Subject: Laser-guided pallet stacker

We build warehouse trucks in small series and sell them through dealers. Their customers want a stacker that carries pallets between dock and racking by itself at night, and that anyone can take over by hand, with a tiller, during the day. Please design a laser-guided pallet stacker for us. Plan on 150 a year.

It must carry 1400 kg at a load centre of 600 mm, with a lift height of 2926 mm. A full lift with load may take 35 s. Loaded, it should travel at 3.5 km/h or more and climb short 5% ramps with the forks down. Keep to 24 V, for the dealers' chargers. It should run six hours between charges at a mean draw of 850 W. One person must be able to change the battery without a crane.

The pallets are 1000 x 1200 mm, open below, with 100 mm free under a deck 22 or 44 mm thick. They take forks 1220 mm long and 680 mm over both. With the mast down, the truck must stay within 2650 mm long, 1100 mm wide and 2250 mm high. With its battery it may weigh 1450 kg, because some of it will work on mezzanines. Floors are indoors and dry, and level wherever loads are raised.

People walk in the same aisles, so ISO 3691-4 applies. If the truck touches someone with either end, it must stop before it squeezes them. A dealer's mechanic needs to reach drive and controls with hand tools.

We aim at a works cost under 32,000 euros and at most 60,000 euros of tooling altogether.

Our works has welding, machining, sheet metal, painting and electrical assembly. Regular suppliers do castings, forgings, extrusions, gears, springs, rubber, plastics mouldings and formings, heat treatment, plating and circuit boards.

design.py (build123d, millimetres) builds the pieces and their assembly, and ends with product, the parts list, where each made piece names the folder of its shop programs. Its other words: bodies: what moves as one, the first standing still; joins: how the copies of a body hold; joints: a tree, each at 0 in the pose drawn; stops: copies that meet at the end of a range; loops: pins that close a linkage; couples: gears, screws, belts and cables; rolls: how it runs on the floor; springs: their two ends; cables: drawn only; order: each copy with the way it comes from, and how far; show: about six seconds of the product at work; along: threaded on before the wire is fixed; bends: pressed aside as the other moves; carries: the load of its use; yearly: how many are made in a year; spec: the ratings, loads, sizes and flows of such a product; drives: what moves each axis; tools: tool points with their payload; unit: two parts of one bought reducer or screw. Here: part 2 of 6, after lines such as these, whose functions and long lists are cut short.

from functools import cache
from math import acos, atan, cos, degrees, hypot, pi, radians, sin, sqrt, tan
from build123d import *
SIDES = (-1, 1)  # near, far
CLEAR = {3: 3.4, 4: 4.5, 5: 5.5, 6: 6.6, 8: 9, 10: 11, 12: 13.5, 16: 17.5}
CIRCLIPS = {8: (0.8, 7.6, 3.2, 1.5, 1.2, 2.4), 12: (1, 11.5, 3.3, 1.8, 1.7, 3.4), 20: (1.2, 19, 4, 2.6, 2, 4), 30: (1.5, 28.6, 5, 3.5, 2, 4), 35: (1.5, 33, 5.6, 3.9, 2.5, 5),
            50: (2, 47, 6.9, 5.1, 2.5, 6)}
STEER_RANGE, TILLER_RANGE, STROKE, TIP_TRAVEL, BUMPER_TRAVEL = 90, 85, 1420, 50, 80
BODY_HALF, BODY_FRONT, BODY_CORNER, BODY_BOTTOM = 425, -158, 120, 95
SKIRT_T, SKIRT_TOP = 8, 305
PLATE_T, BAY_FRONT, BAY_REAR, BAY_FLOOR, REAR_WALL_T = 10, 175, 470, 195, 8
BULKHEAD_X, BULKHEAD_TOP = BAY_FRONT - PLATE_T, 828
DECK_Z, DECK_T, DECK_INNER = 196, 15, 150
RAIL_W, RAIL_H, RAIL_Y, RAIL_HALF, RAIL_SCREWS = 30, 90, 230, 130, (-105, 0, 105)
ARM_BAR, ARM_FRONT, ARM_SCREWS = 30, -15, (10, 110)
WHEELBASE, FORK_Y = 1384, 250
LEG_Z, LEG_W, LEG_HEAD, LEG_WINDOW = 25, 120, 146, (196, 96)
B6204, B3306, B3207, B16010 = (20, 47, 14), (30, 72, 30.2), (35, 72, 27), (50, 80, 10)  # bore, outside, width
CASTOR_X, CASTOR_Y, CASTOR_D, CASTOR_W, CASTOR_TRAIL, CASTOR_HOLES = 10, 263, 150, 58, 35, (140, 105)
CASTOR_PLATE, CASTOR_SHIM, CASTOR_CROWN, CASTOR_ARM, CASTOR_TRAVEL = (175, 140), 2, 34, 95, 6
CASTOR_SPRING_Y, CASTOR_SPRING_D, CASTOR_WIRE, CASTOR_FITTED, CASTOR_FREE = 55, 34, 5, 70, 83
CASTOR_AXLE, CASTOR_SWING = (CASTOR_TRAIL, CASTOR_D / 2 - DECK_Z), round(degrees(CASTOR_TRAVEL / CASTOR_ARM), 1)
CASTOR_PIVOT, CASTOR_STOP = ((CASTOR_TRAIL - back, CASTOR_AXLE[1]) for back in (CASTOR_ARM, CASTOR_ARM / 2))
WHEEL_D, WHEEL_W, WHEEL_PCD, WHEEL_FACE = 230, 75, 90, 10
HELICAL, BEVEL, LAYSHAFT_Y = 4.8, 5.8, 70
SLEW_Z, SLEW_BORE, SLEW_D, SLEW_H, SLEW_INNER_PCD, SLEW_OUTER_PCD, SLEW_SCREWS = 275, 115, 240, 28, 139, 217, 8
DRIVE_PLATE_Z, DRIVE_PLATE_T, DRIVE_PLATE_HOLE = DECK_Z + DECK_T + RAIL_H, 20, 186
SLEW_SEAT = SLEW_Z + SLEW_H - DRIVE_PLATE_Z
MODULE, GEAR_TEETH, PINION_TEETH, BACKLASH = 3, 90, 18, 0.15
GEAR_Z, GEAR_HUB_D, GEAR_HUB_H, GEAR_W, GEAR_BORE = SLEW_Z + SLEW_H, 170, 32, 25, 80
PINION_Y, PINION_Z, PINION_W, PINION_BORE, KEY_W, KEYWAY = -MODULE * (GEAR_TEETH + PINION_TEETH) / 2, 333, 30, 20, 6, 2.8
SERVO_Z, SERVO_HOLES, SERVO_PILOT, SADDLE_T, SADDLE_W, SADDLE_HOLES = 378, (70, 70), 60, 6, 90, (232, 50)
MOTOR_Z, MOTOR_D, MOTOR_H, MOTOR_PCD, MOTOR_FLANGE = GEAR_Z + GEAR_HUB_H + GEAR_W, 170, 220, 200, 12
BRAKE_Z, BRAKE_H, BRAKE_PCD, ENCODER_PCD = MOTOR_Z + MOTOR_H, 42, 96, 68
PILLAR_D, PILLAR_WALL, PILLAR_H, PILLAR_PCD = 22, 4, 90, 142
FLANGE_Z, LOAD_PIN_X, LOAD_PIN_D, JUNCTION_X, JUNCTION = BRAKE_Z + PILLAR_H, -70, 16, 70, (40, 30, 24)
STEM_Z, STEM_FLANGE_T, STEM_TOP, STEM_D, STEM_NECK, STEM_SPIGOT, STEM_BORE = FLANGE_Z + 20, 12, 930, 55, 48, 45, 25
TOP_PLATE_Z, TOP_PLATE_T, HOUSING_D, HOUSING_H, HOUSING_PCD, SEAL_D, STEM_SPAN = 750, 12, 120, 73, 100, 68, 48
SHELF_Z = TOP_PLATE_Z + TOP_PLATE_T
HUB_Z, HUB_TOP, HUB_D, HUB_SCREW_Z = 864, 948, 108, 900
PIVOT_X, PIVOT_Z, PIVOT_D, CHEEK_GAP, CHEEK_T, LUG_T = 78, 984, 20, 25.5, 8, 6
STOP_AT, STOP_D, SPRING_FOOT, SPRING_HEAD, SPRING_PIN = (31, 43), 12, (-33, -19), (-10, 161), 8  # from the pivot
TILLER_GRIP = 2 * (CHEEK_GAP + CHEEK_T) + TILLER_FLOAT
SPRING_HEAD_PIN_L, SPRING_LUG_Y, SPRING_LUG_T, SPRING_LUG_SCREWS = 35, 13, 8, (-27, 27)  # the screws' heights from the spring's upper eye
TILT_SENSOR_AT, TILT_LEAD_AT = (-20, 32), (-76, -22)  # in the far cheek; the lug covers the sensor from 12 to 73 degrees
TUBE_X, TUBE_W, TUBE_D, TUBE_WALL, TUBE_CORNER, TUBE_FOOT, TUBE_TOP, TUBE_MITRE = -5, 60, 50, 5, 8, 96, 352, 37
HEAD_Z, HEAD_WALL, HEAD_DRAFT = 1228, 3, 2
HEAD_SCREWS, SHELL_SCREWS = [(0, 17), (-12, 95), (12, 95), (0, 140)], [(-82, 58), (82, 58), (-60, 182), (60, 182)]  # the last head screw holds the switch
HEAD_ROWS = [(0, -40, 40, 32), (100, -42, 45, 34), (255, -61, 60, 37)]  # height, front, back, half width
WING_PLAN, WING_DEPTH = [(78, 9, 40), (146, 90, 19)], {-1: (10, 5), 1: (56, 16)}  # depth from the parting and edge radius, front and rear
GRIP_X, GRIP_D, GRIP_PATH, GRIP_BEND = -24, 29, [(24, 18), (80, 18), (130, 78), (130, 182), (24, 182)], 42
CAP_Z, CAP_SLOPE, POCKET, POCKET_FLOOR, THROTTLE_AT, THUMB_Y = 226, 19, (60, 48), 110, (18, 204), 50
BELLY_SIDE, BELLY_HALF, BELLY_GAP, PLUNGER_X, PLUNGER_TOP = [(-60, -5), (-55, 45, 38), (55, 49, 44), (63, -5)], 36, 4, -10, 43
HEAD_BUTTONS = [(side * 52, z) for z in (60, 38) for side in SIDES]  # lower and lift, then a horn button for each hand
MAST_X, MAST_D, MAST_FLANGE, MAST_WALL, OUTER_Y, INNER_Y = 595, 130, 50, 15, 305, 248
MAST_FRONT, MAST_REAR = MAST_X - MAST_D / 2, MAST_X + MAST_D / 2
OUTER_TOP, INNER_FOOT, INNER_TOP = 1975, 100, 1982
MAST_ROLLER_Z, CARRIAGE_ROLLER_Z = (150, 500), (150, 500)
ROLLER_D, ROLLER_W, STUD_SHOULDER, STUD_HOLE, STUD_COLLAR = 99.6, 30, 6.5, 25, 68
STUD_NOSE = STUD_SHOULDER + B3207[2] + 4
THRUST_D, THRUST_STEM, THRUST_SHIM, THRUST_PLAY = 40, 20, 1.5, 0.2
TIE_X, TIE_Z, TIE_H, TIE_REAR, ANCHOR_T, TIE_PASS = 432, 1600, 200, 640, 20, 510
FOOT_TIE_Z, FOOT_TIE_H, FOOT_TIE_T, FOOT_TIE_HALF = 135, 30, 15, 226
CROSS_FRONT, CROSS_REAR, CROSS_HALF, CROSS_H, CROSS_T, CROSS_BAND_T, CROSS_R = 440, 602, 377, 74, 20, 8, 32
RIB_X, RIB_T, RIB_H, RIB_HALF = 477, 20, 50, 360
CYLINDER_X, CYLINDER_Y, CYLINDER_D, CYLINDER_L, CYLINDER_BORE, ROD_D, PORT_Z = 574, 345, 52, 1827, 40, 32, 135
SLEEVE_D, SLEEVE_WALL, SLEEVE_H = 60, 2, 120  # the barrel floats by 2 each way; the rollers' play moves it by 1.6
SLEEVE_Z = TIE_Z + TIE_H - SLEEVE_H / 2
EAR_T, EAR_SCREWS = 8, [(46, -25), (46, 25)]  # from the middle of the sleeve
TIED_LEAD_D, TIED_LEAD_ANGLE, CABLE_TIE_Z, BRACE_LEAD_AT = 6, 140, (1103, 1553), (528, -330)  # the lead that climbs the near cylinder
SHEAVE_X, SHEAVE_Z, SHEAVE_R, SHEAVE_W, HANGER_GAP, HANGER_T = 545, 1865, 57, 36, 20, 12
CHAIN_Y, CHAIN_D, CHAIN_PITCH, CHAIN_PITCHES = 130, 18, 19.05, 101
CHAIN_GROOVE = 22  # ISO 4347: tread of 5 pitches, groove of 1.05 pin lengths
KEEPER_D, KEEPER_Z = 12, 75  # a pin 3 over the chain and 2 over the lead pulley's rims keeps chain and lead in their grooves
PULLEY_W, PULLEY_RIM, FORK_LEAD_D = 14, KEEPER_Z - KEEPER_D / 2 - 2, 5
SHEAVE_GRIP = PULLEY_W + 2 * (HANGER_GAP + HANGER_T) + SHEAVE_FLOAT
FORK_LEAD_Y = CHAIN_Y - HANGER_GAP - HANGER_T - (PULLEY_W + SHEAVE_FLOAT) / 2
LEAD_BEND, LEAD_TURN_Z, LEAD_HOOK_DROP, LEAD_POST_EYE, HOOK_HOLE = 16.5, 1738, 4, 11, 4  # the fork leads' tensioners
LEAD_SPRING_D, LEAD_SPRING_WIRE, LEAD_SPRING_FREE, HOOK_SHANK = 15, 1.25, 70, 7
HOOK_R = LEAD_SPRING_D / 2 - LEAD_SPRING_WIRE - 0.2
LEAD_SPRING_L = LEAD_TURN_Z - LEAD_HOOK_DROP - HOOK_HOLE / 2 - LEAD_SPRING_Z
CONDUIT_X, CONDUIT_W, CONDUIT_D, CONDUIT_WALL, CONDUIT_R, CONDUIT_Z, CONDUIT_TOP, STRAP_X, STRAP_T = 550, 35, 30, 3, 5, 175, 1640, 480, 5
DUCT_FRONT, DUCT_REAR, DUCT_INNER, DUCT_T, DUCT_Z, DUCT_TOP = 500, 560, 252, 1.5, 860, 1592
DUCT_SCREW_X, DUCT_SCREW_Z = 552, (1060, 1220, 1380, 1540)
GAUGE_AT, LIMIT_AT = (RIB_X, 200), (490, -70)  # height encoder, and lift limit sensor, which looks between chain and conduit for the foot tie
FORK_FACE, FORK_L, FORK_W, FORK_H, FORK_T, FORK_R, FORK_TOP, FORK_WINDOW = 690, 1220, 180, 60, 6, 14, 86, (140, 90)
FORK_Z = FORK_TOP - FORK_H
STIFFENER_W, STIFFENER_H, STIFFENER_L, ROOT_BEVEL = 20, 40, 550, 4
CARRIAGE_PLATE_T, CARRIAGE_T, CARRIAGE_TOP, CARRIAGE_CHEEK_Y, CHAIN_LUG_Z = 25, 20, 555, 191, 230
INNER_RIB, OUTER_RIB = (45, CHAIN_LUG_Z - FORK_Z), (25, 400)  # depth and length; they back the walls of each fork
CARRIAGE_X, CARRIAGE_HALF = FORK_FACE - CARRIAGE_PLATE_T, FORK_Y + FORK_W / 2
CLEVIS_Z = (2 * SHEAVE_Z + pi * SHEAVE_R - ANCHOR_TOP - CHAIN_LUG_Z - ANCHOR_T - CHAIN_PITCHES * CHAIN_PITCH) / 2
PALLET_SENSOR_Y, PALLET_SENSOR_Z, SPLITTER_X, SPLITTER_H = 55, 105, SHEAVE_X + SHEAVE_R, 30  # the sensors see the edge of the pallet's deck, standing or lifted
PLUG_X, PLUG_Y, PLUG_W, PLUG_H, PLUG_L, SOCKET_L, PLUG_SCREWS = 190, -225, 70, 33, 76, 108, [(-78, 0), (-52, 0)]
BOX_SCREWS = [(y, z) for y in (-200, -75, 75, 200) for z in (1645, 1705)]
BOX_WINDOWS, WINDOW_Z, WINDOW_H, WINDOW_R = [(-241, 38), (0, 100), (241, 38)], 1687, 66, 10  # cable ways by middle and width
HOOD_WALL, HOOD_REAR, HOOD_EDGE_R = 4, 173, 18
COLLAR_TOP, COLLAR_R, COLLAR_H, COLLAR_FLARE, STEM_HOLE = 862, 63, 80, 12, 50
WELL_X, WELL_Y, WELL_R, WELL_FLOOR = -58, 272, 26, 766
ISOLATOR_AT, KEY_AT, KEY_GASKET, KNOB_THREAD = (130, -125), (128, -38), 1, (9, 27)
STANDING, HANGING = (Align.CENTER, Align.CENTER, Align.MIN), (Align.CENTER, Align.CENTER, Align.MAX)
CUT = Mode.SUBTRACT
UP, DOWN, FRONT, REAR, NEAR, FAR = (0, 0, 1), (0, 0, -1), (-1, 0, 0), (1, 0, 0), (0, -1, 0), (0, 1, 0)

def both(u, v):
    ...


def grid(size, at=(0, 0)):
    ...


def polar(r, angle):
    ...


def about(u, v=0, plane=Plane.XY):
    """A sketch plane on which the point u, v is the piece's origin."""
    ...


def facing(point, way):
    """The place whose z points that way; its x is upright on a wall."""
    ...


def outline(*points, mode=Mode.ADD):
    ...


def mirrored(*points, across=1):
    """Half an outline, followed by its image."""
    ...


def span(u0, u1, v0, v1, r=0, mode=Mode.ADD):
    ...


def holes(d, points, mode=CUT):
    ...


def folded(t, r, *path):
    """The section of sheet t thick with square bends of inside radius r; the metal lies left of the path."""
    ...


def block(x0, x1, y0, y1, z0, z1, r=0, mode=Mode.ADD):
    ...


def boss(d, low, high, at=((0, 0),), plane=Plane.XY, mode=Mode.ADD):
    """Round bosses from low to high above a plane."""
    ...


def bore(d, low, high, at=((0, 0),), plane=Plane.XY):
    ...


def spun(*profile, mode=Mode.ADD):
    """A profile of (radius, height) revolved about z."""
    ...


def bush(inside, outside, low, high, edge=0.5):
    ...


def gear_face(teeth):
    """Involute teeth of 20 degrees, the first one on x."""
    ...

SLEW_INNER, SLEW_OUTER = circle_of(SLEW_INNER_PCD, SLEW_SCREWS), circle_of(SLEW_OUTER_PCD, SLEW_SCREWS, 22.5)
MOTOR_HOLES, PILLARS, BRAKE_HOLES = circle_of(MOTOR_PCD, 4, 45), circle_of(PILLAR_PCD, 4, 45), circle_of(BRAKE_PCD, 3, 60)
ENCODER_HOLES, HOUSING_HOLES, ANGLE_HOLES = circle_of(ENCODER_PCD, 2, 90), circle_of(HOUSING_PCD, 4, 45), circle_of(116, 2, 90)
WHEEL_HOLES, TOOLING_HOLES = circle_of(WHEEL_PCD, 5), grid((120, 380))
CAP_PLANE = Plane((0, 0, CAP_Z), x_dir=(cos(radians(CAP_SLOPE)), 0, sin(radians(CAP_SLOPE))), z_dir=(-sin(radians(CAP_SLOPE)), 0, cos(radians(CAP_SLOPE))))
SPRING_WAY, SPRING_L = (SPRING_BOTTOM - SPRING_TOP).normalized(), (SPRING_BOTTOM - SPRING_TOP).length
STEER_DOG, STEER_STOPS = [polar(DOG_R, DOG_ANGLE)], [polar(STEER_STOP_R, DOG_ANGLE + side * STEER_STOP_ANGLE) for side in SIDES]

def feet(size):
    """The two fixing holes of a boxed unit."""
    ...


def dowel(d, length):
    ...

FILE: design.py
def castor_spring_seats(low, high, spigot):
    reach = CASTOR_SPRING_D / 2 + 2
    block(CASTOR_TRAIL - reach, CASTOR_TRAIL + reach, -CASTOR_SPRING_Y - reach, CASTOR_SPRING_Y + reach, low, high, 12)
    boss(CASTOR_SPRING_D - 2 * CASTOR_WIRE - 1, spigot - 6, spigot + 6, both(CASTOR_TRAIL, CASTOR_SPRING_Y))


def make_castor_fork():
    """The swivel head, with the arm's pivot and the two pegs that end its swing."""
    gap, foot = CASTOR_W / 2 + 7, CASTOR_AXLE[1] - 16
    with BuildPart() as fork:
        with BuildSketch(Plane.XZ):
            outline((-46, -26), (CASTOR_PIVOT[0] - 22, foot, 12), (4, foot, 12), (12, -26))
        extrude(amount=gap + 6, both=True)
        block(-90, 20, -gap, gap, foot, -CASTOR_CROWN, mode=CUT)
        castor_spring_seats(-CASTOR_CROWN, -26, -CASTOR_CROWN)
        spun((0, -25.2), (30.2, -25.2), (34.3, -21), (30.2, -16.9), (30.2, -12.2), (46, -12.2), (46, -CASTOR_CROWN), (0, -CASTOR_CROWN))
        boss(16, -gap, gap, [CASTOR_PIVOT], Plane.XZ)
        for low in (-gap, gap - 6):
            boss(12, low, low + 6, [CASTOR_STOP], Plane.XZ)
    return fork.part


def make_castor_arm():
    gap, seat, z = CASTOR_W / 2 + 0.5, -CASTOR_CROWN - CASTOR_FITTED, CASTOR_AXLE[1]
    with BuildPart() as arm:
        with BuildSketch(Plane.XZ):
            span(CASTOR_PIVOT[0] - 16, CASTOR_TRAIL + 24, 2 * z - seat, seat, 5)
        extrude(amount=gap + 6.3, both=True)
        castor_spring_seats(seat - 8, seat, seat)
        block(CASTOR_PIVOT[0] + 14, CASTOR_D, -gap, gap, -DECK_Z, 0, mode=CUT)
        boss(17, -gap, gap, [CASTOR_AXLE], Plane.XZ)
        bore(16.1, -CASTOR_W, CASTOR_W, [CASTOR_PIVOT], Plane.XZ)
        bore(12 + CASTOR_TRAVEL, -CASTOR_W, CASTOR_W, [CASTOR_STOP], Plane.XZ)
    return arm.part


def make_castor_spring():
    return tube(CASTOR_SPRING_D, CASTOR_WIRE, CASTOR_FITTED)


def make_castor_wheel():
    with BuildPart() as wheel:
        spun(*mirrored((8.55, CASTOR_W / 2), (26, CASTOR_W / 2), (30, 10), (54, 10), (58, CASTOR_W / 2), (CASTOR_D / 2, CASTOR_W / 2, 6)))
    return wheel.part


# ---------------------------------------------------------------- drive unit


def make_gearbox_case():
    """Origin on the wheel's axle. A helical stage lies over the wheel, a spiral bevel stage beside it."""
    top, lay = SLEW_Z - WHEEL_D / 2, [(0, LAYSHAFT_Y)]
    with BuildPart() as case:
        boss(GEAR_HUB_D, 120, top)
        boss(SLEW_BORE - 0.04, top, top + 5)
        boss(128, 120, top - 3, lay)
        boss(150, -100, -42, plane=Plane.XZ)
        block(-40, 40, 42, 100, 0, 120, 12)
        bore(26, 124, 141)
        bore(118, 124, 141, lay)
        bore(20.1, 141, top + 5)
        bore(24, 38, 72, lay)
        bore(20.1, 72, 124, lay)
        bore(132, -84, -47, plane=Plane.XZ)
        bore(40.1, -94, -42, plane=Plane.XZ)
        bore(8, top - 17, top, SLEW_INNER)
    return case.part


def make_gearbox_input():
    top = SLEW_Z - WHEEL_D / 2
    with BuildPart() as pinion:
        boss(32, top + 5.2, top + 40)
        with BuildSketch(Plane.XY.offset(top + 12)):
            shaft_with_flat(20)
        extrude(amount=30, mode=CUT)
        boss(20, 140, top + 6)
        boss(24, 124.2, 140.8)
    return pinion.part


def make_gearbox_layshaft():
    with BuildPart() as shaft:
        spun((0, 42), (8, 42), (11, 64), (10, 64), (10, 124.2), (57.5, 124.2), (57.5, 140.8), (0, 140.8))
    return shaft.part


def make_gearbox_output():
    with BuildPart() as shaft:
        spun((0, -2), (29, -2), (29.98, -1), (29.98, WHEEL_FACE), (56, WHEEL_FACE), (56, 30), (26, 34), (26, 41.8), (20, 41.8), (20, 47.2), (64, 47.2), (64, 58.5), (42, 61.5), (20, 58), (20, 93), (0, 93))
        bore(10, WHEEL_FACE, 35, WHEEL_HOLES)
    return shaft.part


def make_drive_wheel():
    half = WHEEL_W / 2
    with BuildPart() as wheel:
        spun((30, WHEEL_FACE), (82, WHEEL_FACE), (86, half), (WHEEL_D / 2, half, 8), (WHEEL_D / 2, -half, 8), (86, -half), (80, WHEEL_FACE - 12), (30, WHEEL_FACE - 12))
        bore(CLEAR[10], -half, half, WHEEL_HOLES)
    return wheel.part


def shaft_with_flat(d):
    Circle(d / 2)
    span(d / 2 - 2, d, -d, d, mode=CUT)


def make_motor_stator():
    with BuildPart() as stator:
        spun((10.05, -5), (GEAR_BORE / 2 - 0.02, -5), (GEAR_BORE / 2 - 0.02, 0), (110, 0), (110, MOTOR_FLANGE), (MOTOR_D / 2, MOTOR_FLANGE), (MOTOR_D / 2, 40), (80, 42),
             (80, MOTOR_H - 42), (MOTOR_D / 2, MOTOR_H - 40), (MOTOR_D / 2, MOTOR_H), (10.05, MOTOR_H), (10.05, MOTOR_H - 30), (50, MOTOR_H - 30), (50, 30), (10.05, 30))
        block(70, 108, -32, 32, MOTOR_H - 60, MOTOR_H - 5, 5)  # terminal box
        bore(CLEAR[8], 0, MOTOR_FLANGE, MOTOR_HOLES)
        bore(12, MOTOR_H - 24, MOTOR_H, PILLARS)
        bore(5, MOTOR_H - 12, MOTOR_H, BRAKE_HOLES)
    return stator.part


def make_motor_rotor():
    with BuildPart() as rotor:
        with BuildSketch(Plane.XY.offset(SLEW_Z + 14 - MOTOR_Z)):
            shaft_with_flat(20)
        extrude(amount=BRAKE_Z + BRAKE_H + 6 - SLEW_Z)
        boss(20, -10, MOTOR_H)
        boss(99, 30.2, MOTOR_H - 30.2)
    return rotor.part


def make_brake_body():
    with BuildPart() as body:
        spun((18, 0), (56, 0), (56, BRAKE_H, 2), (18, BRAKE_H), (18, 14.2), (42, 14.2), (42, 5.8), (18, 5.8))
        bore(CLEAR[5], 0, BRAKE_H, BRAKE_HOLES)
        bore(4, BRAKE_H - 10, BRAKE_H, ENCODER_HOLES)
    return body.part


def keyed_disc(d, low, high):
    with BuildPart() as disc:
        boss(d, low, high)
        with BuildSketch():
            shaft_with_flat(20)
        extrude(amount=high, mode=CUT)
    return disc.part


def make_motor_encoder():
    with BuildPart() as body:
        block(-8, 8, -40, 40, 0, 3, 4)
        boss(56, 0, 28)
        bore(22, 0, 23)
        bore(42, 5.8, 16.2)
        bore(CLEAR[4], 0, 3, ENCODER_HOLES)
    return body.part


# ---------------------------------------------------------------- steering


def make_slewing_outer_ring():
    r, mid = (SLEW_BORE + SLEW_D) / 4 + 0.1, SLEW_H / 2
    with BuildPart() as ring:
        spun((r, 0), (SLEW_D / 2, 0, 1), (SLEW_D / 2, SLEW_H, 1), (r, SLEW_H), (r, mid + 7), (r + 7, mid), (r, mid - 7))
        bore(8, 0, SLEW_H, SLEW_OUTER)
    return ring.part


def make_slewing_inner_ring():
    r, mid = (SLEW_BORE + SLEW_D) / 4, SLEW_H / 2
    with BuildPart() as ring:
        spun((SLEW_BORE / 2, 0, 1), (r, 0), (r, mid - 7), (r + 7, mid), (r, mid + 7), (r, SLEW_H), (SLEW_BORE / 2, SLEW_H, 1))
        bore(CLEAR[8], 0, SLEW_H, SLEW_INNER)
    return ring.part


def make_drive_plate():
    half = RAIL_Y + RAIL_W / 2 + 3
    with BuildPart() as plate:
        with BuildSketch():
            span(-RAIL_HALF - 5, RAIL_HALF + 5, -half, half, 10)
            holes(DRIVE_PLATE_HOLE, [(0, 0)])
            for side in SIDES:
                span(100, RAIL_HALF + 20, side * 100 - 22, side * 100 + 22, 10, CUT)  # cable ways
            holes(CLEAR[8], SLEW_OUTER)
            holes(CLEAR[12], [p for x in RAIL_SCREWS for p in both(x, RAIL_Y)])
            holes(8, grid(SADDLE_HOLES, (0, PINION_Y)))
            holes(CLEAR[6], TOOLING_HOLES)
            holes(12, STEER_STOPS)
        extrude(amount=DRIVE_PLATE_T)
        bore(SLEW_D + 0.1, 0, SLEW_SEAT)
    return plate.part


def steering_gear_profile():
    """Half the section of the turned blank."""
    a, pilot, tip, top = GEAR_BORE / 2, SLEW_BORE / 2 - 0.03, MODULE * (GEAR_TEETH / 2 + 1), GEAR_HUB_H + GEAR_W
    return [(a, -5), (pilot - 1, -5), (pilot, -4), (pilot, 0), (GEAR_HUB_D / 2, 0), (GEAR_HUB_D / 2, GEAR_HUB_H), (tip, GEAR_HUB_H), (tip, top), (a + 1, top), (a, top - 1)]


def make_steering_gear():
    top = GEAR_HUB_H + GEAR_W
    with BuildPart() as gear:
        extrude(Pos(0, 0, GEAR_HUB_H) * gear_face(GEAR_TEETH), GEAR_W, dir=UP)
        bore(GEAR_HUB_D - 20, 0, top)
        spun(*dict.fromkeys((min(r, GEAR_HUB_D / 2), z) for r, z in steering_gear_profile()))
        bore(CLEAR[8], 0, top, SLEW_INNER)
        bore(15, top - 10, top, SLEW_INNER)
        bore(8, GEAR_HUB_H, top, MOTOR_HOLES + STEER_DOG)
    return gear.part


def make_steering_pinion():
    with BuildPart() as pinion:
        with BuildSketch():
            add(gear_face(PINION_TEETH))
            holes(PINION_BORE, [(0, 0)])
            span(0, PINION_BORE / 2 + KEYWAY, -KEY_W / 2, KEY_W / 2, mode=CUT)  # DIN 6885 keyway
        extrude(amount=PINION_W)
    return pinion.part


def make_pinion_key():
    with BuildPart() as key:
        with BuildSketch(Plane.YZ.offset(PINION_BORE / 2 - 3.5)):
            with Locations((0, PINION_W / 2)):
                SlotOverall(25, KEY_W, rotation=90)
        extrude(amount=KEY_W)
    return key.part


def make_servo_shaft():
    face = SERVO_Z - PINION_Z
    with BuildPart() as shaft:
        spun((0, 0.5), (PINION_BORE / 2 - 0.01, 0.5, 0.5), (PINION_BORE / 2 - 0.01, PINION_W), (14, PINION_W), (14, face + 15), (30, face + 15), (30, face + 35), (0, face + 35))
        add(make_pinion_key(), mode=CUT)
        bore(6, 0, 18)
    return shaft.part


def make_steering_servo():
    with BuildPart() as servo:
        block(-45, 45, -45, 45, 0, 10, 6)
        boss(SERVO_PILOT, -4, 0)
        boss(80, 10, 95)
        block(-30, 30, -30, 30, 95, 205, 8)
        boss(54, 205, 230)
        bore(28.1, -4, 15)
        bore(61, 14.8, 35.2)
        bore(CLEAR[6], 0, 10, grid(SERVO_HOLES))
    return servo.part


def make_servo_saddle():
    under = SERVO_Z - DRIVE_PLATE_Z - DRIVE_PLATE_T - SADDLE_T
    with BuildPart() as saddle:
        with BuildSketch(Plane.XZ):
            folded(SADDLE_T, 8, *mirrored((-RAIL_HALF - 3, 0), (-78, 0), (-78, under), across=0))
        extrude(amount=SADDLE_W / 2, both=True)
        bore(SERVO_PILOT + 0.4, under, under + SADDLE_T)
        bore(6, under, under + SADDLE_T, grid(SERVO_HOLES))
        with BuildSketch():
            with Locations(*grid(SADDLE_HOLES)):
                SlotOverall(12, CLEAR[8], rotation=90)  # sets the backlash
        extrude(amount=SADDLE_T, mode=CUT)
    return saddle.part


def tube(d, wall, length):
    with BuildPart() as piece:
        boss(d, 0, length)
        bore(d - 2 * wall, 0, length)
    return piece.part


def make_pillar():
    return tube(PILLAR_D, PILLAR_WALL, PILLAR_H)


def make_stem_flange():
    """Stands on the motor and carries the load pin through which stem and drive unit turn each other."""
    with BuildPart() as flange:
        with BuildSketch():
            Circle(MOTOR_D / 2 + 5)
            holes(60, [(0, 0)])
            holes(CLEAR[12], PILLARS)
            holes(LOAD_PIN_D, [(LOAD_PIN_X, 0)])
            holes(4, [(JUNCTION_X, y) for y, _ in feet(JUNCTION)])
        extrude(amount=STEM_FLANGE_T)
    return flange.part


def make_load_pin():
    r = LOAD_PIN_D / 2
    with BuildPart() as pin:
        with BuildSketch():
            RegularPolygon(12, 6, major_radius=False)
        extrude(amount=5)
        spun((0, -STEM_FLANGE_T), (r, -STEM_FLANGE_T), (r, 24), (r - 2, 27), (0, 27))
    return pin.part


def make_stem_arm():
    """Its slot passes torque only: the stem may stand 2 off the slewing bearing's axis, and 3 high or low."""
    with BuildPart() as arm:
        with BuildSketch():
            outline(*mirrored((LOAD_PIN_X - 14, 22, 4), (36, 38, 28)))
            holes(STEM_SPIGOT + 0.4, [(0, 0)])
            with Locations((LOAD_PIN_X - 10, 0)):
                SlotCenterToCenter(28, LOAD_PIN_D + 0.3, mode=CUT)
        extrude(amount=STEM_FLANGE_T)
    return arm.part


def make_stem():
    a, shoulder, top, seat, neck = STEM_BORE / 2, SHELF_Z - STEM_Z, STEM_TOP - STEM_Z, B16010[0] / 2 + 0.005, STEM_NECK / 2 - 0.02
    relief, land, clip, (width, groove, *_) = B16010[0] / 2 - 0.25, B16010[2] + 1, shoulder + STEM_SPAN + B16010[2], CIRCLIPS[B16010[0]]
    with BuildPart() as stem:
        spun((a, 0), (STEM_SPIGOT / 2 - 1, 0), (STEM_SPIGOT / 2, 1), (STEM_SPIGOT / 2, STEM_FLANGE_T), (STEM_D / 2, STEM_FLANGE_T), (STEM_D / 2, shoulder), (seat, shoulder),
             (seat, shoulder + land), (relief, shoulder + land), (relief, clip - land), (seat, clip - land), (seat, clip), (groove / 2, clip), (groove / 2, clip + width + 0.15),
             (seat, clip + width + 0.15), (seat, clip + 6.5), (neck, clip + 7.5), (neck, top - 1), (neck - 1, top), (a, top))
        bore(10, -STEM_D, 0, [(0, HUB_SCREW_Z - STEM_Z)], Plane.XZ)
    return stem.part


def make_top_plate():
    with BuildPart() as plate:
        with BuildSketch():
            span(WELL_X - 24, BULKHEAD_X - 8, -WELL_Y - 24, WELL_Y + 24, 20)
            holes(74, [(0, 0)])
            span(-40, 85, 110, 190, 20, CUT)
            span(-40, 85, -190, -110, 20, CUT)
            holes(6, [(PLUG_X + x, PLUG_Y + y) for x, y in PLUG_SCREWS])
            holes(6, HOUSING_HOLES)
            holes(4, ANGLE_HOLES)
            holes(5, [(ISOLATOR_AT[0], ISOLATOR_AT[1] + side * 42) for side in SIDES])
            holes(8, both(WELL_X, WELL_Y))
            holes(CLEAR[10], [p for x in ARM_SCREWS for p in both(x, WELL_Y)])
        extrude(amount=TOP_PLATE_T)
    return plate.part


def make_stem_housing():
    """Its neck holds the seal and carries the console."""
    seat, out, depth = B16010[1] / 2, HOUSING_D / 2, STEM_SPAN + B16010[2] + 0.3  # end float of the two bearings
    neck, top = SEAL_D / 2 + 6, COLLAR_TOP - HOOD_WALL - SHELF_Z
    with BuildPart() as housing:
        spun((seat, 0.5), (seat + 0.5, 0), (out - 1, 0), (out, 1), (out, HOUSING_H - 1), (out - 1, HOUSING_H), (neck, HOUSING_H), (neck, top - 1), (neck - 1, top),
             (SEAL_D / 2 + 0.5, top), (SEAL_D / 2, top - 0.5), (SEAL_D / 2, depth), (seat, depth))
        bore(CLEAR[6], 0, HOUSING_H, HOUSING_HOLES)
    return housing.part


def make_stem_spacer():
    return tube(B16010[1] - 0.4, 4.8, STEM_SPAN - B16010[2])


def make_angle_encoder():
    with BuildPart() as body:
        block(-9, 9, -65, 65, -3, 0, 4)
        boss(100, -28, 0)
        bore(63, -28, 0)
        bore(76, -22.2, -5.8)
        bore(CLEAR[4], -3, 0, ANGLE_HOLES)
    return body.part


def make_angle_encoder_hub():
    a = STEM_D / 2 + 0.02
    with BuildPart() as hub:
        spun((a, -38), (35, -38), (35, -29), (31, -29), (31, -22), (37.5, -22), (37.5, -6), (a, -6))
        bore(4, -35, 0, [(0, -33.5)], Plane.YZ)
    return hub.part


# ---------------------------------------------------------------- tiller


def make_tiller_hub():
    r, top, socket, across = HUB_D / 2, HUB_TOP - HUB_Z, STEM_NECK / 2, [(0, HUB_SCREW_Z - HUB_Z)]
    with BuildPart() as hub:
        spun((socket, 1), (socket + 1, 0), (r + 2, 0), (r + 2, 7), (r, 9), (r, top - 3), (r - 3, top), (STEM_BORE / 2 + 2, top), (STEM_BORE / 2, top - 2),
             (STEM_BORE / 2, STEM_TOP - HUB_Z), (socket, STEM_TOP - HUB_Z))
        bore(10.2, -r, 0, across, Plane.XZ)
        bore(18, -r, -38, across, Plane.XZ)
    return hub.part


def make_tiller_cheek():
    foot = HUB_TOP - PIVOT_Z
    with BuildPart() as cheek:
        with BuildSketch(Plane.XZ):
            outline((-114, foot), (-18, foot), (-10, foot - 12), (68, foot - 12, 6), (68, 28, 40), (26, 76, 30), (-88, 44, 90))
            holes(PIVOT_D, [(0, 0)])
            holes(STOP_D, [STOP_AT])
            holes(SPRING_PIN, [SPRING_FOOT])
        extrude(amount=CHEEK_T / 2, both=True)
    return cheek.part


def make_sensor_cheek():
    with BuildPart() as cheek:
        add(make_tiller_cheek())
        bore(8, -CHEEK_T, CHEEK_T, [TILT_SENSOR_AT], Plane.XZ)
        bore(12, -CHEEK_T, CHEEK_T, [TILT_LEAD_AT], Plane.XZ)
    return cheek.part


def make_tilt_sensor():
    with BuildPart() as sensor:
        with BuildSketch():
            RegularPolygon(6.5, 6, major_radius=False)
        extrude(amount=4)
        boss(8, 0.3 - CHEEK_T, 22)
    return sensor.part


def make_tiller_lug():
    """Its back meets the stop pin when the tiller is upright, its tail when the tiller is down."""
    back, slope, reach = TUBE_X + TUBE_W / 2, tan(radians(TUBE_MITRE)), hypot(*STOP_AT)
    tail = degrees(atan(STOP_AT[1] / STOP_AT[0]) - STOP_D / 2 / reach) - TILLER_RANGE
    with BuildPart() as lug:
        with BuildSketch(Plane.XZ):
            outline((back, TUBE_FOOT - slope * TUBE_W / 2), (-28, TUBE_FOOT + slope * (28 + TUBE_X)), (-12, 40, 40), (-20, 12, 20), (-20, -18, 18),
                    (*polar(reach + 6, tail - 16), 3), (*polar(reach + 6, tail), 3), (back, back * tan(radians(tail)), 6))
            holes(PIVOT_D, [(0, 0)])
        extrude(amount=LUG_T / 2, both=True)
    return lug.part


def make_tiller_arm():
    with BuildPart() as arm:
        with BuildSketch(Plane.XY.offset(-TUBE_W)):
            RectangleRounded(TUBE_W, TUBE_D, TUBE_CORNER)
            RectangleRounded(TUBE_W - 2 * TUBE_WALL, TUBE_D - 2 * TUBE_WALL, TUBE_CORNER - TUBE_WALL, mode=CUT)
        extrude(amount=TUBE_W + TUBE_TOP - TUBE_FOOT)
        split(bisect_by=Plane.XY.rotated((0, TUBE_MITRE, 0)))
        bore(CLEAR[4], -TUBE_W, 0, [(side * SPRING_LUG_Y, SPRING_HEAD[1] + z - TUBE_FOOT) for side in SIDES for z in SPRING_LUG_SCREWS], Plane.YZ)
        bore(5, 0, TUBE_W, [(y, HEAD_Z + z - PIVOT_Z - TUBE_FOOT) for y, z in HEAD_SCREWS[:-1]], Plane.YZ)
    return arm.part


def headed_pin(d, grip):
    """A pin with its head under z = 0 and a DIN 471 groove beyond the grip."""
    width, groove = CIRCLIPS[d][0] + 0.1, CIRCLIPS[d][1]
    r, end = d / 2 - 0.03, grip + width + 3
    with BuildPart() as pin:
        spun((0, -3), (r + 2.5, -3), (r + 3, -2.5), (r + 3, 0), (r, 0), (r, grip), (groove / 2, grip), (groove / 2, grip + width), (r, grip + width), (r, end - 1), (r - 1, end), (0, end))
    return pin.part


def make_pivot_pin():
    return headed_pin(PIVOT_D, TILLER_GRIP)


def make_stop_pin():
    return headed_pin(STOP_D, TILLER_GRIP)


def make_spring_foot_pin():
    return headed_pin(SPRING_PIN, TILLER_GRIP)


def make_spring_head_pin():
    return dowel(SPRING_PIN, SPRING_HEAD_PIN_L)


def make_spring_lug():
    """Two of them, screwed behind the arm's front wall, carry the gas spring's upper eye."""
    wall, half = TUBE_X - TUBE_W / 2 + TUBE_WALL - SPRING_HEAD[0], SPRING_LUG_SCREWS[1] + 8
    with BuildPart() as lug:
        with BuildSketch(Plane.XZ):
            outline(*mirrored((wall, half), (0, half, 4), (12, 10, 6)))
            holes(SPRING_PIN, [(0, 0)])
        extrude(amount=SPRING_LUG_T / 2, both=True)
        bore(4, wall, wall + 12, [(0, z) for z in SPRING_LUG_SCREWS], Plane.YZ)
    return lug.part


def make_gas_spring_tube():
    half = SPRING_LUG_Y - SPRING_LUG_T / 2 - 0.5
    with BuildPart() as spring:
        spun((0, 5), (4, 5), (4, 16), (7.5, 16, 2), (7.5, 106, 2), (3.05, 106), (3.05, 100), (6.3, 100), (6.3, 24), (0, 24))
        boss(14, -half, half, plane=Plane.YZ)
        bore(SPRING_PIN + 0.1, -half, half, plane=Plane.YZ)
    return spring.part


def make_gas_spring_rod():
    half, eye = TUBE_D / 2 - LUG_T - 0.5, [(0, SPRING_L)]
    with BuildPart() as rod:
        boss(6, 90, SPRING_L - 5)
        boss(12.5, 81, 97)
        boss(14, -half, half, eye, Plane.YZ)
        bore(SPRING_PIN + 0.1, -half, half, eye, Plane.YZ)
    return rod.part


@cache
def head_body(side, inset):
    """All that lies within the outer or inner skin of the head's front (-1) or rear (1) shell, before its top is cut to the cap."""
    parting, lean = Plane.YZ.offset(GRIP_X), tan(radians(HEAD_DRAFT))
    with BuildPart() as column:
        for deep in (-2, 90):
            less = inset + deep * lean
            with BuildSketch(parting.offset(side * deep)):
                outline(*mirrored((HEAD_ROWS[0][3] - less, less), (HEAD_ROWS[-1][3] - less, HEAD_ROWS[-1][0] - less), across=0))
        loft(ruled=True)
        with BuildSketch(Plane.XZ):
            with BuildLine():
                skin = [(row[1 if side < 0 else 2] - side * inset, row[0]) for row in HEAD_ROWS]
                ThreePointArc(*skin)
                Polyline(skin[0], (GRIP_X - side * 5, 0), (GRIP_X - side * 5, skin[-1][1]), skin[-1])
            make_face()
        extrude(amount=50, both=True, mode=Mode.INTERSECT)
        fillet([e for e in column.faces().filter_by(GeomType.CYLINDER)[0].edges() if e.length > 150], 9 - inset)
    with BuildPart() as wings:
        depth, edge = WING_DEPTH[side]
        for deep in (-2, depth - inset):
            with BuildSketch(parting.offset(side * deep)):
                outline(*mirrored(*WING_PLAN, across=0))
                offset(amount=-inset - deep * lean)
        loft(ruled=True)
        fillet(wings.faces().sort_by(Axis.X)[0 if side < 0 else -1].edges(), edge - inset)
    with BuildPart() as grip:
        with BuildLine(parting) as path:
            FilletPolyline(*GRIP_PATH, radius=GRIP_BEND)
        with BuildSketch(Plane(path.wire() @ 0, x_dir=(-side, 0, 0), z_dir=path.wire() % 0)):
            holes(GRIP_D - 2 * inset, [(0.5, 0)], Mode.ADD)
        sweep(path=path.wire())
    with BuildPart() as body:
        add([column.part, wings.part, grip.part, grip.part.mirror(Plane.XZ)])
        split(bisect_by=parting, keep=Keep.TOP if side > 0 else Keep.BOTTOM)
        wells = [(GRIP_X + 10 if side > 0 else GRIP_X - HEAD_WALL, y, z, 4) for y, z in SHELL_SCREWS]
        for x, y, z, r in wells + [(TUBE_W / 2 + HEAD_WALL, y, z, 5.5) for y, z in HEAD_SCREWS if side > 0]:
            with Locations(facing((x - side * inset, y, z), (side, 0, 0))):
                Cone(r + 0.7 * inset, r + 0.7 * inset + 1, 55, align=STANDING, mode=CUT)
        if inset and side > 0:
            with Locations(*[facing((GRIP_X, y, z), REAR) for y, z in SHELL_SCREWS]):
                Cone(4.6, 4.8, 10, align=STANDING, mode=CUT)
    return body.part


def head_shell(side, hole):
    with BuildPart() as shell:
        add(head_body(side, 0))
        add(head_body(side, HEAD_WALL), mode=CUT)
        split(bisect_by=CAP_PLANE, keep=Keep.BOTTOM)
        floor = side * (TUBE_W / 2 + 0.2)
        with BuildSketch():
            outline(*mirrored((floor, TUBE_D / 2 + 0.2), (floor - side * 57, TUBE_D / 2 + 1.2)))
        extrude(amount=2 * HEAD_WALL, mode=CUT)
        bore(hole, GRIP_X - 12, GRIP_X + 12, SHELL_SCREWS, Plane.YZ)
        if side > 0:
            bore(CLEAR[5], TUBE_W / 2 - 1, TUBE_W / 2 + HEAD_WALL + 1, HEAD_SCREWS, Plane.YZ)
            bore(12.3, 0, WING_DEPTH[1][0], HEAD_BUTTONS, Plane.YZ)
            with BuildSketch(about(*[-c for c in THROTTLE_AT], Plane.XZ)):
                outline(*mirrored((4.5, 4.3, 2), (-52, 5.3)))
            extrude(amount=40, both=True, mode=CUT)
    return shell.part


def make_head_front_shell():
    return head_shell(-1, CLEAR[4])


def make_head_rear_shell():
    return head_shell(1, 4)

def belly_body(inset):
    with BuildPart() as body:
        with BuildSketch(Plane.XZ):
            outline(*BELLY_SIDE)
            if inset:
                offset(amount=-inset)
        extrude(amount=40, both=True)
        with BuildSketch(Plane.YZ):
            outline(*mirrored((BELLY_HALF - inset, BELLY_GAP), (BELLY_HALF - 2.5 - inset, 54), across=0))
        extrude(amount=70, both=True, mode=Mode.INTERSECT)
        fillet([e for e in body.edges() if abs(e.center().Y) > 20 and e.center().Z > BELLY_GAP + 0.1], 18 - inset)
    return body.part


def make_belly_button():
    with BuildPart() as room:
        add(belly_body(HEAD_WALL))
        with Locations((PLUNGER_X, 0, 28)):
            Cone(7, 7.4, 22, align=STANDING, mode=CUT)
            Cone(5.18, 5.02, PLUNGER_TOP - 28, align=STANDING)
    with BuildPart() as cap:
        add(belly_body(0))
        add(room.part, mode=CUT)
    return cap.part


def make_tiller_switch():
    with BuildPart() as unit:
        block(-POCKET[0] / 2, POCKET[0] / 2, -POCKET[1] / 2, POCKET[1] / 2, POCKET_FLOOR, 212, 5)
        bore(8.1, -30, 30, [THROTTLE_AT], Plane.XZ)
        bore(10.1, -30, 0, [(PLUNGER_X, 0)], CAP_PLANE)
        bore(14.1, -38, -30, [(PLUNGER_X, 0)], CAP_PLANE)
        bore(5, POCKET[0] / 2 - 10, POCKET[0] / 2, HEAD_SCREWS[-1:], Plane.YZ)
    return unit.part


def make_head_button():
    with BuildPart() as button:
        spun((0, -18), (5, -18), (5, -9), (6, -9), (6, 0), (8.5, 0), (8.5, 2.5, 1), (5.5, 2.5), (5.5, 5, 1.5), (0, 5))
    return button.part


def make_belly_plunger():
    with BuildPart() as plunger:
        boss(10, -30, PLUNGER_TOP, [(PLUNGER_X, 0)])
        boss(14, -34, -30, [(PLUNGER_X, 0)])
    return plunger.part


def make_throttle():
    with BuildPart() as shaft:
        with BuildSketch(Plane.XZ):
            shaft_with_flat(8)
        extrude(amount=THUMB_Y + 12, both=True)
        boss(8, 12 - THUMB_Y, THUMB_Y - 12, plane=Plane.XZ)
    return shaft.part


def make_thumb_lever():
    with BuildPart() as lever:
        with BuildSketch(Plane.XZ):
            outline((-12, -30, 5), (12, -15), (40, -9, 4), (14, 9), (-8, 24, 5))
        extrude(amount=12, both=True)
        with BuildSketch(Plane.XZ):
            shaft_with_flat(8.1)
        extrude(amount=12, both=True, mode=CUT)
        bore(4, 0, 40, plane=Plane.YZ)  # the set screw bears on the flat
    return lever.part


# ---------------------------------------------------------------- mast


def mast_channel(length):
    """Rolled channel, its back on y = 0 and its flanges toward +y."""
    with BuildPart() as channel:  # without the root radii of the rolled profile
        with BuildSketch():
            span(-MAST_D / 2, MAST_D / 2, 0, MAST_FLANGE)
            span(MAST_WALL - MAST_D / 2, MAST_D / 2 - MAST_WALL, MAST_WALL, MAST_FLANGE, mode=CUT)
        extrude(amount=length)
    return channel.part


def outer_channel(side):
    with BuildPart() as channel:
        add(mast_channel(OUTER_TOP - BODY_BOTTOM))
        bore(5, -MAST_WALL, 0, [(side * (MAST_X - DUCT_SCREW_X), z - BODY_BOTTOM) for z in DUCT_SCREW_Z], Plane.XZ)
    return channel.part


def make_near_outer_channel():
    return outer_channel(-1)


def make_far_outer_channel():
    return outer_channel(1)


def make_inner_channel():
    with BuildPart() as channel:
        add(mast_channel(INNER_TOP - INNER_FOOT))
        bore(STUD_HOLE, -MAST_WALL, 0, [(0, z - INNER_FOOT) for z in MAST_ROLLER_Z], Plane.XZ)
    return channel.part


def box_windows():
    for y, width in BOX_WINDOWS:
        span(y - width / 2, y + width / 2, WINDOW_Z - WINDOW_H / 2, WINDOW_Z + WINDOW_H / 2, WINDOW_R)


def make_top_tie():
    with BuildPart() as tie:
        with BuildSketch():
            folded(PLATE_T, 15, *mirrored((TIE_REAR - TIE_X, OUTER_Y + PLATE_T), (0, OUTER_Y + PLATE_T)))
        extrude(amount=TIE_H)
        with BuildSketch(about(0, TIE_Z, Plane.YZ)):
            box_windows()
            holes(8, BOX_SCREWS, Mode.ADD)
        extrude(amount=PLATE_T, mode=CUT)
        bore(8, -BODY_HALF, BODY_HALF, [(CYLINDER_X + x, SLEEVE_Z + z) for x, z in EAR_SCREWS], about(TIE_X, TIE_Z, Plane.XZ))
    return tie.part


def make_anchor_plate():
    with BuildPart() as plate:
        with BuildSketch(about(TIE_X)):
            outline(*mirrored((TIE_X + PLATE_T, OUTER_Y, 15), (DUCT_FRONT, OUTER_Y), (DUCT_FRONT, DUCT_INNER), (TIE_PASS, DUCT_INNER - 10)))
            holes(CLEAR[16], both(SHEAVE_X - SHEAVE_R, CHAIN_Y))
            holes(6, both(STRAP_X, 25) + both(SHEAVE_X - SHEAVE_R, FORK_LEAD_Y))
            holes(5, [(x, y + side * 34) for x, y in (GAUGE_AT, LIMIT_AT) for side in SIDES])
        extrude(amount=ANCHOR_T)
    return plate.part


def make_cylinder_sleeve():
    return tube(SLEEVE_D, SLEEVE_WALL, SLEEVE_H)


def make_sleeve_ear():
    """Bolts the sleeve to the top tie, so that a cylinder comes out with the mast in place."""
    with BuildPart() as ear:
        with BuildSketch(Plane.XZ):
            outline(*mirrored((sqrt(EAR_T * (SLEEVE_D - EAR_T)), 45), (62, 45, 8)))
            holes(CLEAR[8], EAR_SCREWS)
        extrude(amount=EAR_T / 2, both=True)
    return ear.part


def make_conduit():
    with BuildPart() as conduit:
        with BuildSketch():
            RectangleRounded(CONDUIT_D, CONDUIT_W, CONDUIT_R)
            RectangleRounded(CONDUIT_D - 2 * CONDUIT_WALL, CONDUIT_W - 2 * CONDUIT_WALL, CONDUIT_R - CONDUIT_WALL, mode=CUT)
        extrude(amount=CONDUIT_TOP - CONDUIT_Z)
    return conduit.part


def make_conduit_foot():
    with BuildPart() as foot:
        with BuildSketch(Plane.YZ):
            outline(*mirrored((26, 0), (26, 150, 8), across=0))
        extrude(amount=SKIRT_T)
    return foot.part


def make_conduit_strap():
    with BuildPart() as strap:
        with BuildSketch():
            span(STRAP_X - CONDUIT_X - 15, CONDUIT_D / 2 + 10, -CONDUIT_W - 10, CONDUIT_W + 10, 8)
            span(-CONDUIT_D / 2 - 0.5, CONDUIT_D / 2 + 0.5, -CONDUIT_W - 0.5, CONDUIT_W + 0.5, 3, CUT)
            holes(CLEAR[6], both(STRAP_X - CONDUIT_X, 25))
        extrude(amount=STRAP_T)
    return strap.part


def mast_duct(side):
    path = [(DUCT_REAR, OUTER_Y + DUCT_T), (DUCT_FRONT, OUTER_Y + DUCT_T), (DUCT_FRONT, DUCT_INNER), (MAST_FRONT - 2, DUCT_INNER)]
    with BuildPart() as duct:
        with BuildSketch():
            folded(DUCT_T, 2, *[(x - DUCT_FRONT, side * (y - OUTER_Y)) for x, y in path[::side]])
        extrude(amount=DUCT_TOP - DUCT_Z)
        bore(CLEAR[5], -5, 5, [(DUCT_SCREW_X - DUCT_FRONT, z - DUCT_Z) for z in DUCT_SCREW_Z], Plane.XZ)
    return duct.part


def make_near_duct():
    return mast_duct(-1)


def make_far_duct():
    return mast_duct(1)


def make_foot_tie():
    with BuildPart() as bar:
        Box(FOOT_TIE_T, 2 * FOOT_TIE_HALF, FOOT_TIE_H)
    return bar.part


def make_crosshead_plate():
    half = CROSS_HALF - CROSS_BAND_T
    with BuildPart() as plate:
        with BuildSketch(about(MAST_X)):
            outline(*mirrored((CROSS_FRONT + CROSS_BAND_T, half, CROSS_R), (CROSS_REAR, half), (MAST_REAR + 5, INNER_Y + 15, 15)))
            holes(CLEAR[12], both(CYLINDER_X, CYLINDER_Y))
        extrude(amount=CROSS_T)
    return plate.part


def make_crosshead_band():
    with BuildPart() as band:
        with BuildSketch(about(MAST_X)):
            folded(CROSS_BAND_T, CROSS_R, *mirrored((CROSS_REAR, CROSS_HALF), (CROSS_FRONT, CROSS_HALF)))
        extrude(amount=-CROSS_H)
    return band.part


def make_crosshead_rib():
    """With the plate it carries 3.4 kN m from the rods to the sheaves."""
    with BuildPart() as rib:
        Box(RIB_T, 2 * RIB_HALF, RIB_H)
        bore(5, -RIB_H / 2, 16 - RIB_H / 2, [(0, GAUGE_AT[1])])
    return rib.part


def roller_stud_profile():
    """The collar is fillet welded all round, throat 3.5, and bears 25 MPa; the spigot is plug welded and ground flush. The groove is for a DIN 471 circlip 35 x 1.5."""
    spigot, seat, groove, collar = STUD_HOLE / 2 - 0.1, B3207[0] / 2 + 0.005, STUD_SHOULDER + B3207[2], STUD_COLLAR / 2
    return [(0, -12), (spigot - 1, -12), (spigot, -11), (spigot, 0), (collar, 0), (collar, 5), (22.5, 5), (22.5, STUD_SHOULDER), (seat, STUD_SHOULDER), (seat, groove), (16.5, groove),
            (16.5, groove + 1.6), (seat, groove + 1.6), (seat, STUD_NOSE - 1), (seat - 1, STUD_NOSE), (0, STUD_NOSE)]


def make_roller_stud():
    with BuildPart() as stud:
        spun(*roller_stud_profile())
        bore(THRUST_STEM, STUD_NOSE - 13, STUD_NOSE)
    return stud.part


def make_thrust_plug():
    """Slides on the greased web and guides its stage sideways, at 4 MPa with the load 100 off centre. Up to 3 mm of shims set the play."""
    stem, r, head = THRUST_STEM / 2 + 0.04, THRUST_D / 2, OUTER_Y - MAST_WALL - INNER_Y - STUD_NOSE - THRUST_SHIM - THRUST_PLAY
    with BuildPart() as plug:
        spun((0, -13), (stem - 1, -13), (stem, -12), (stem, 0), (r, 0), (r, head - 1), (r - 1, head), (0, head))
    return plug.part


def make_guide_roller():
    """The tread is turned to suit its measured channel, with 0.4 of play at most; the tracks are masked for coating, and greased."""
    seat, r = B3207[1] / 2 - 0.01, ROLLER_D / 2  # seat N7
    with BuildPart() as roller:
        spun((seat, 1), (seat + 1, 0), (r - 1, 0), (r, 1), (r, ROLLER_W - 3), (r - 3, ROLLER_W), (32, ROLLER_W), (32, B3207[2]), (seat, B3207[2]))
    return roller.part


def make_sheave_hanger():
    with BuildPart() as hanger:
        with BuildSketch(Plane.XZ):
            outline(*mirrored((58, INNER_TOP - SHEAVE_Z), (58, -45, 25), across=0))
            holes(B3306[0] + 0.3, [(0, 0)])
            holes(KEEPER_D + 0.3, [(0, KEEPER_Z)])
        extrude(amount=HANGER_T / 2, both=True)
    return hanger.part


def make_sheave():
    half, seat, rim = SHEAVE_W / 2, B3306[1] / 2 - 0.01, SHEAVE_R + 3  # seat N7
    tread, wide, shoulder = SHEAVE_R - CHAIN_D / 2, CHAIN_GROOVE / 2, -B3306[2] / 2
    with BuildPart() as sheave:
        spun((32, -half), (rim, -half), (rim, -wide), (tread, -wide), (tread, wide), (rim, wide), (rim, half), (seat + 1, half), (seat, half - 1), (seat, shoulder), (32, shoulder))
    return sheave.part


def make_lead_pulley():
    """Carries the fork's sensor lead on the sheave's pin, with the inner hanger between it and the chain."""
    a, half, bed, wide = B3306[0] / 2 + 0.1, PULLEY_W / 2, SHEAVE_R - FORK_LEAD_D / 2, FORK_LEAD_D / 2 + 0.5
    with BuildPart() as pulley:
        spun(*mirrored((a, half - 0.5), (a + 0.5, half), (PULLEY_RIM, half), (PULLEY_RIM, wide), (bed, wide)))
    return pulley.part


def make_lead_post():
    with BuildPart() as post:
        with BuildSketch():
            RegularPolygon(5, 6, major_radius=False)
        extrude(amount=5)
        boss(6, -12, 0)
        block(-1, 1, -4, 4, 5, LEAD_POST_EYE + 4.5)
        bore(HOOK_HOLE, -1, 1, [(0, LEAD_POST_EYE)], Plane.YZ)
    return post.part


def make_lead_spring():
    """Pulls the lead with 12 N. It takes up 29 mm when the chains go slack, and gives 60, or 3% of their wear, at 28 N."""
    r, wire, coil = LEAD_SPRING_D / 2, LEAD_SPRING_WIRE, HOOK_R + HOOK_SHANK
    with BuildPart() as spring:
        boss(2 * r + 0.2, coil, LEAD_SPRING_L - coil)
        bore(2 * (r - wire) - 0.2, coil, LEAD_SPRING_L - coil)
        for z, shank, way in ((HOOK_R, HOOK_SHANK, FAR), (LEAD_SPRING_L - HOOK_R, -HOOK_SHANK, NEAR)):
            with BuildSketch(Plane.XY.offset(z)) as section:
                holes(wire, [(r - wire / 2, 0)], Mode.ADD)
            revolve(axis=Axis((0, 0, z), way), revolution_arc=180)
            extrude(section.sketch, amount=shank)
    return spring.part


def make_lead_grip():
    """Clamps the lead in a quarter bend, so that the spring pulls in line with it. The origin is the corner of the bend."""
    bend = Axis((0, LEAD_BEND, LEAD_BEND), REAR)
    with BuildPart() as grip:
        block(-1, 1, -5, LEAD_BEND, -LEAD_HOOK_DROP - 5, LEAD_BEND)
        block(-5, 5, -5, LEAD_BEND, 2, LEAD_BEND)
        block(-5, 5, 3, LEAD_BEND, -5, 2)
        with BuildSketch(Plane.XY.offset(LEAD_BEND)):
            Circle(FORK_LEAD_D / 2)
        revolve(axis=bend, revolution_arc=90, mode=CUT)
        bore(HOOK_HOLE, -1, 1, [(0, -LEAD_HOOK_DROP)], Plane.YZ)
    return grip.part


def make_cable_tie():
    """Drawn round the barrel and the lead, which lies on x."""
    r, small = CYLINDER_D / 2, TIED_LEAD_D / 2
    slant = degrees(acos((r - small) / (r + small)))
    with BuildPart() as tie:
        with BuildSketch():
            span(-5, 5, -r - 7, -r)
            for out, mode in ((1.8, Mode.ADD), (0, CUT)):
                x, y = polar(small + out, slant)
                Circle(r + out, mode=mode)
                holes(2 * (small + out), [(r + small, 0)], mode)
                outline(*mirrored((r + small + x, y), polar(r + out, slant)), mode=mode)
        extrude(amount=3.8, both=True)
    return tie.part


def make_sheave_spacer():
    with BuildPart() as spacer:
        bush(B3306[0] + 0.2, 39, 0, HANGER_GAP - B3306[2] / 2 - 0.5)
    return spacer.part


def make_sheave_pin():
    return headed_pin(B3306[0], SHEAVE_GRIP)


def make_chain_keeper():
    return headed_pin(KEEPER_D, SHEAVE_GRIP)


def make_chain_anchor():
    """The threaded anchor with the first three links of its leaf chain."""
    neck = CLEVIS_Z - 19.5
    with BuildPart() as anchor:
        boss(16, -45, neck)
        block(-11, 11, -10, 10, neck, CLEVIS_Z + 7.5, 3)
        boss(8, -13, 13, [(0, CLEVIS_Z)], Plane.XZ)  # clevis pin
        for link, leaves in enumerate(((-6.4, 0, 6.4), (-3.2, 3.2), (-6.4, 0, 6.4))):
            for y in leaves:
                with BuildSketch(Plane.XZ.offset(y)):
                    with Locations((0, CLEVIS_Z + CHAIN_PITCH * (link + 0.5))):
                        SlotCenterToCenter(CHAIN_PITCH, CHAIN_D, rotation=90)
                extrude(amount=1.6, both=True)
    return anchor.part


def make_cylinder_barrel():
    gland, r = CYLINDER_L - 60, CYLINDER_D / 2
    with BuildPart() as barrel:
        spun((0, 19), (6, 19), (6, 0), (r, 0, 1), (r, CYLINDER_L, 2), (ROD_D / 2 + 0.05, CYLINDER_L), (ROD_D / 2 + 0.05, gland), (CYLINDER_BORE / 2, gland),
             (CYLINDER_BORE / 2, gland - STROKE - 40), (16, gland - STROKE - 40), (16, 70), (8, 70), (8, 25), (0, 25))
        bore(16, -r, 0, [(0, PORT_Z - BODY_BOTTOM)], Plane.YZ)  # port M16 x 1.5, ISO 6149
    return barrel.part


def make_cylinder_rod():
    piston, top = CYLINDER_L - 60 - STROKE, INNER_TOP - BODY_BOTTOM
    with BuildPart() as rod:
        boss(CYLINDER_BORE - 0.1, piston - 40, piston)
        boss(ROD_D, piston, top)
        bore(12, top - 26, top)
    return rod.part


def make_burst_valve():
    with BuildPart() as valve:
        with BuildSketch():
            RegularPolygon(11, 6, major_radius=False)
        extrude(amount=16)
        boss(16, -12, 28)
        bore(6, -12, 28)
    return valve.part


def make_height_encoder():
    with BuildPart() as unit:
        block(-25, 25, -41, 41, 0, 4, 4)
        block(-28, 28, -26, 26, 0, 70, 6)
        boss(12, 70, 85)
        bore(CLEAR[5], 0, 4, both(0, 34))
    return unit.part


def make_limit_sensor():
    with BuildPart() as unit:
        block(-12, 12, -41, 41, 0, 4, 4)
        block(-20, 20, -20, 20, 0, 36, 4)
        bore(CLEAR[5], 0, 4, both(0, 34))
    return unit.part


# ---------------------------------------------------------------- carriage and forks


def make_carriage_plate():
    inner, outer, under = FORK_Y - LEG_W / 2 - 4, FORK_Y + LEG_W / 2 + 4, FORK_TOP - FORK_T
    with BuildPart() as plate:
        with BuildSketch(about(0, FORK_Z, Plane.YZ)):
            outline(*mirrored((inner, FORK_Z), (inner, FORK_Z + STIFFENER_H), (inner - 16, FORK_Z + STIFFENER_H), (inner - 16, under, 9), (outer, under, 3), (outer, FORK_Z),
                              (CARRIAGE_HALF, FORK_Z), (CARRIAGE_HALF, CARRIAGE_TOP, 30), across=0))
            span(-110, 110, 290, 490, 30, CUT)
            holes(18, [(side * PALLET_SENSOR_Y, PALLET_SENSOR_Z) for side in SIDES])
        extrude(amount=CARRIAGE_PLATE_T)
    return plate.part


def make_carriage_cheek():
    low, high = CARRIAGE_ROLLER_Z
    with BuildPart() as cheek:
        with BuildSketch(Plane.XZ):
            outline((-45, -50, 25), (CARRIAGE_X - MAST_X, -50), (CARRIAGE_X - MAST_X, high - low + 50), (-45, high - low + 50, 25))
            holes(STUD_HOLE, [(0, 0), (0, high - low)])
        extrude(amount=CARRIAGE_T / 2, both=True)
    return cheek.part


def carriage_rib(depth, length):
    with BuildPart() as rib:
        Box(depth, CARRIAGE_T, length, align=STANDING)
    return rib.part


def make_inner_carriage_rib():
    return carriage_rib(*INNER_RIB)


def make_outer_carriage_rib():
    return carriage_rib(*OUTER_RIB)
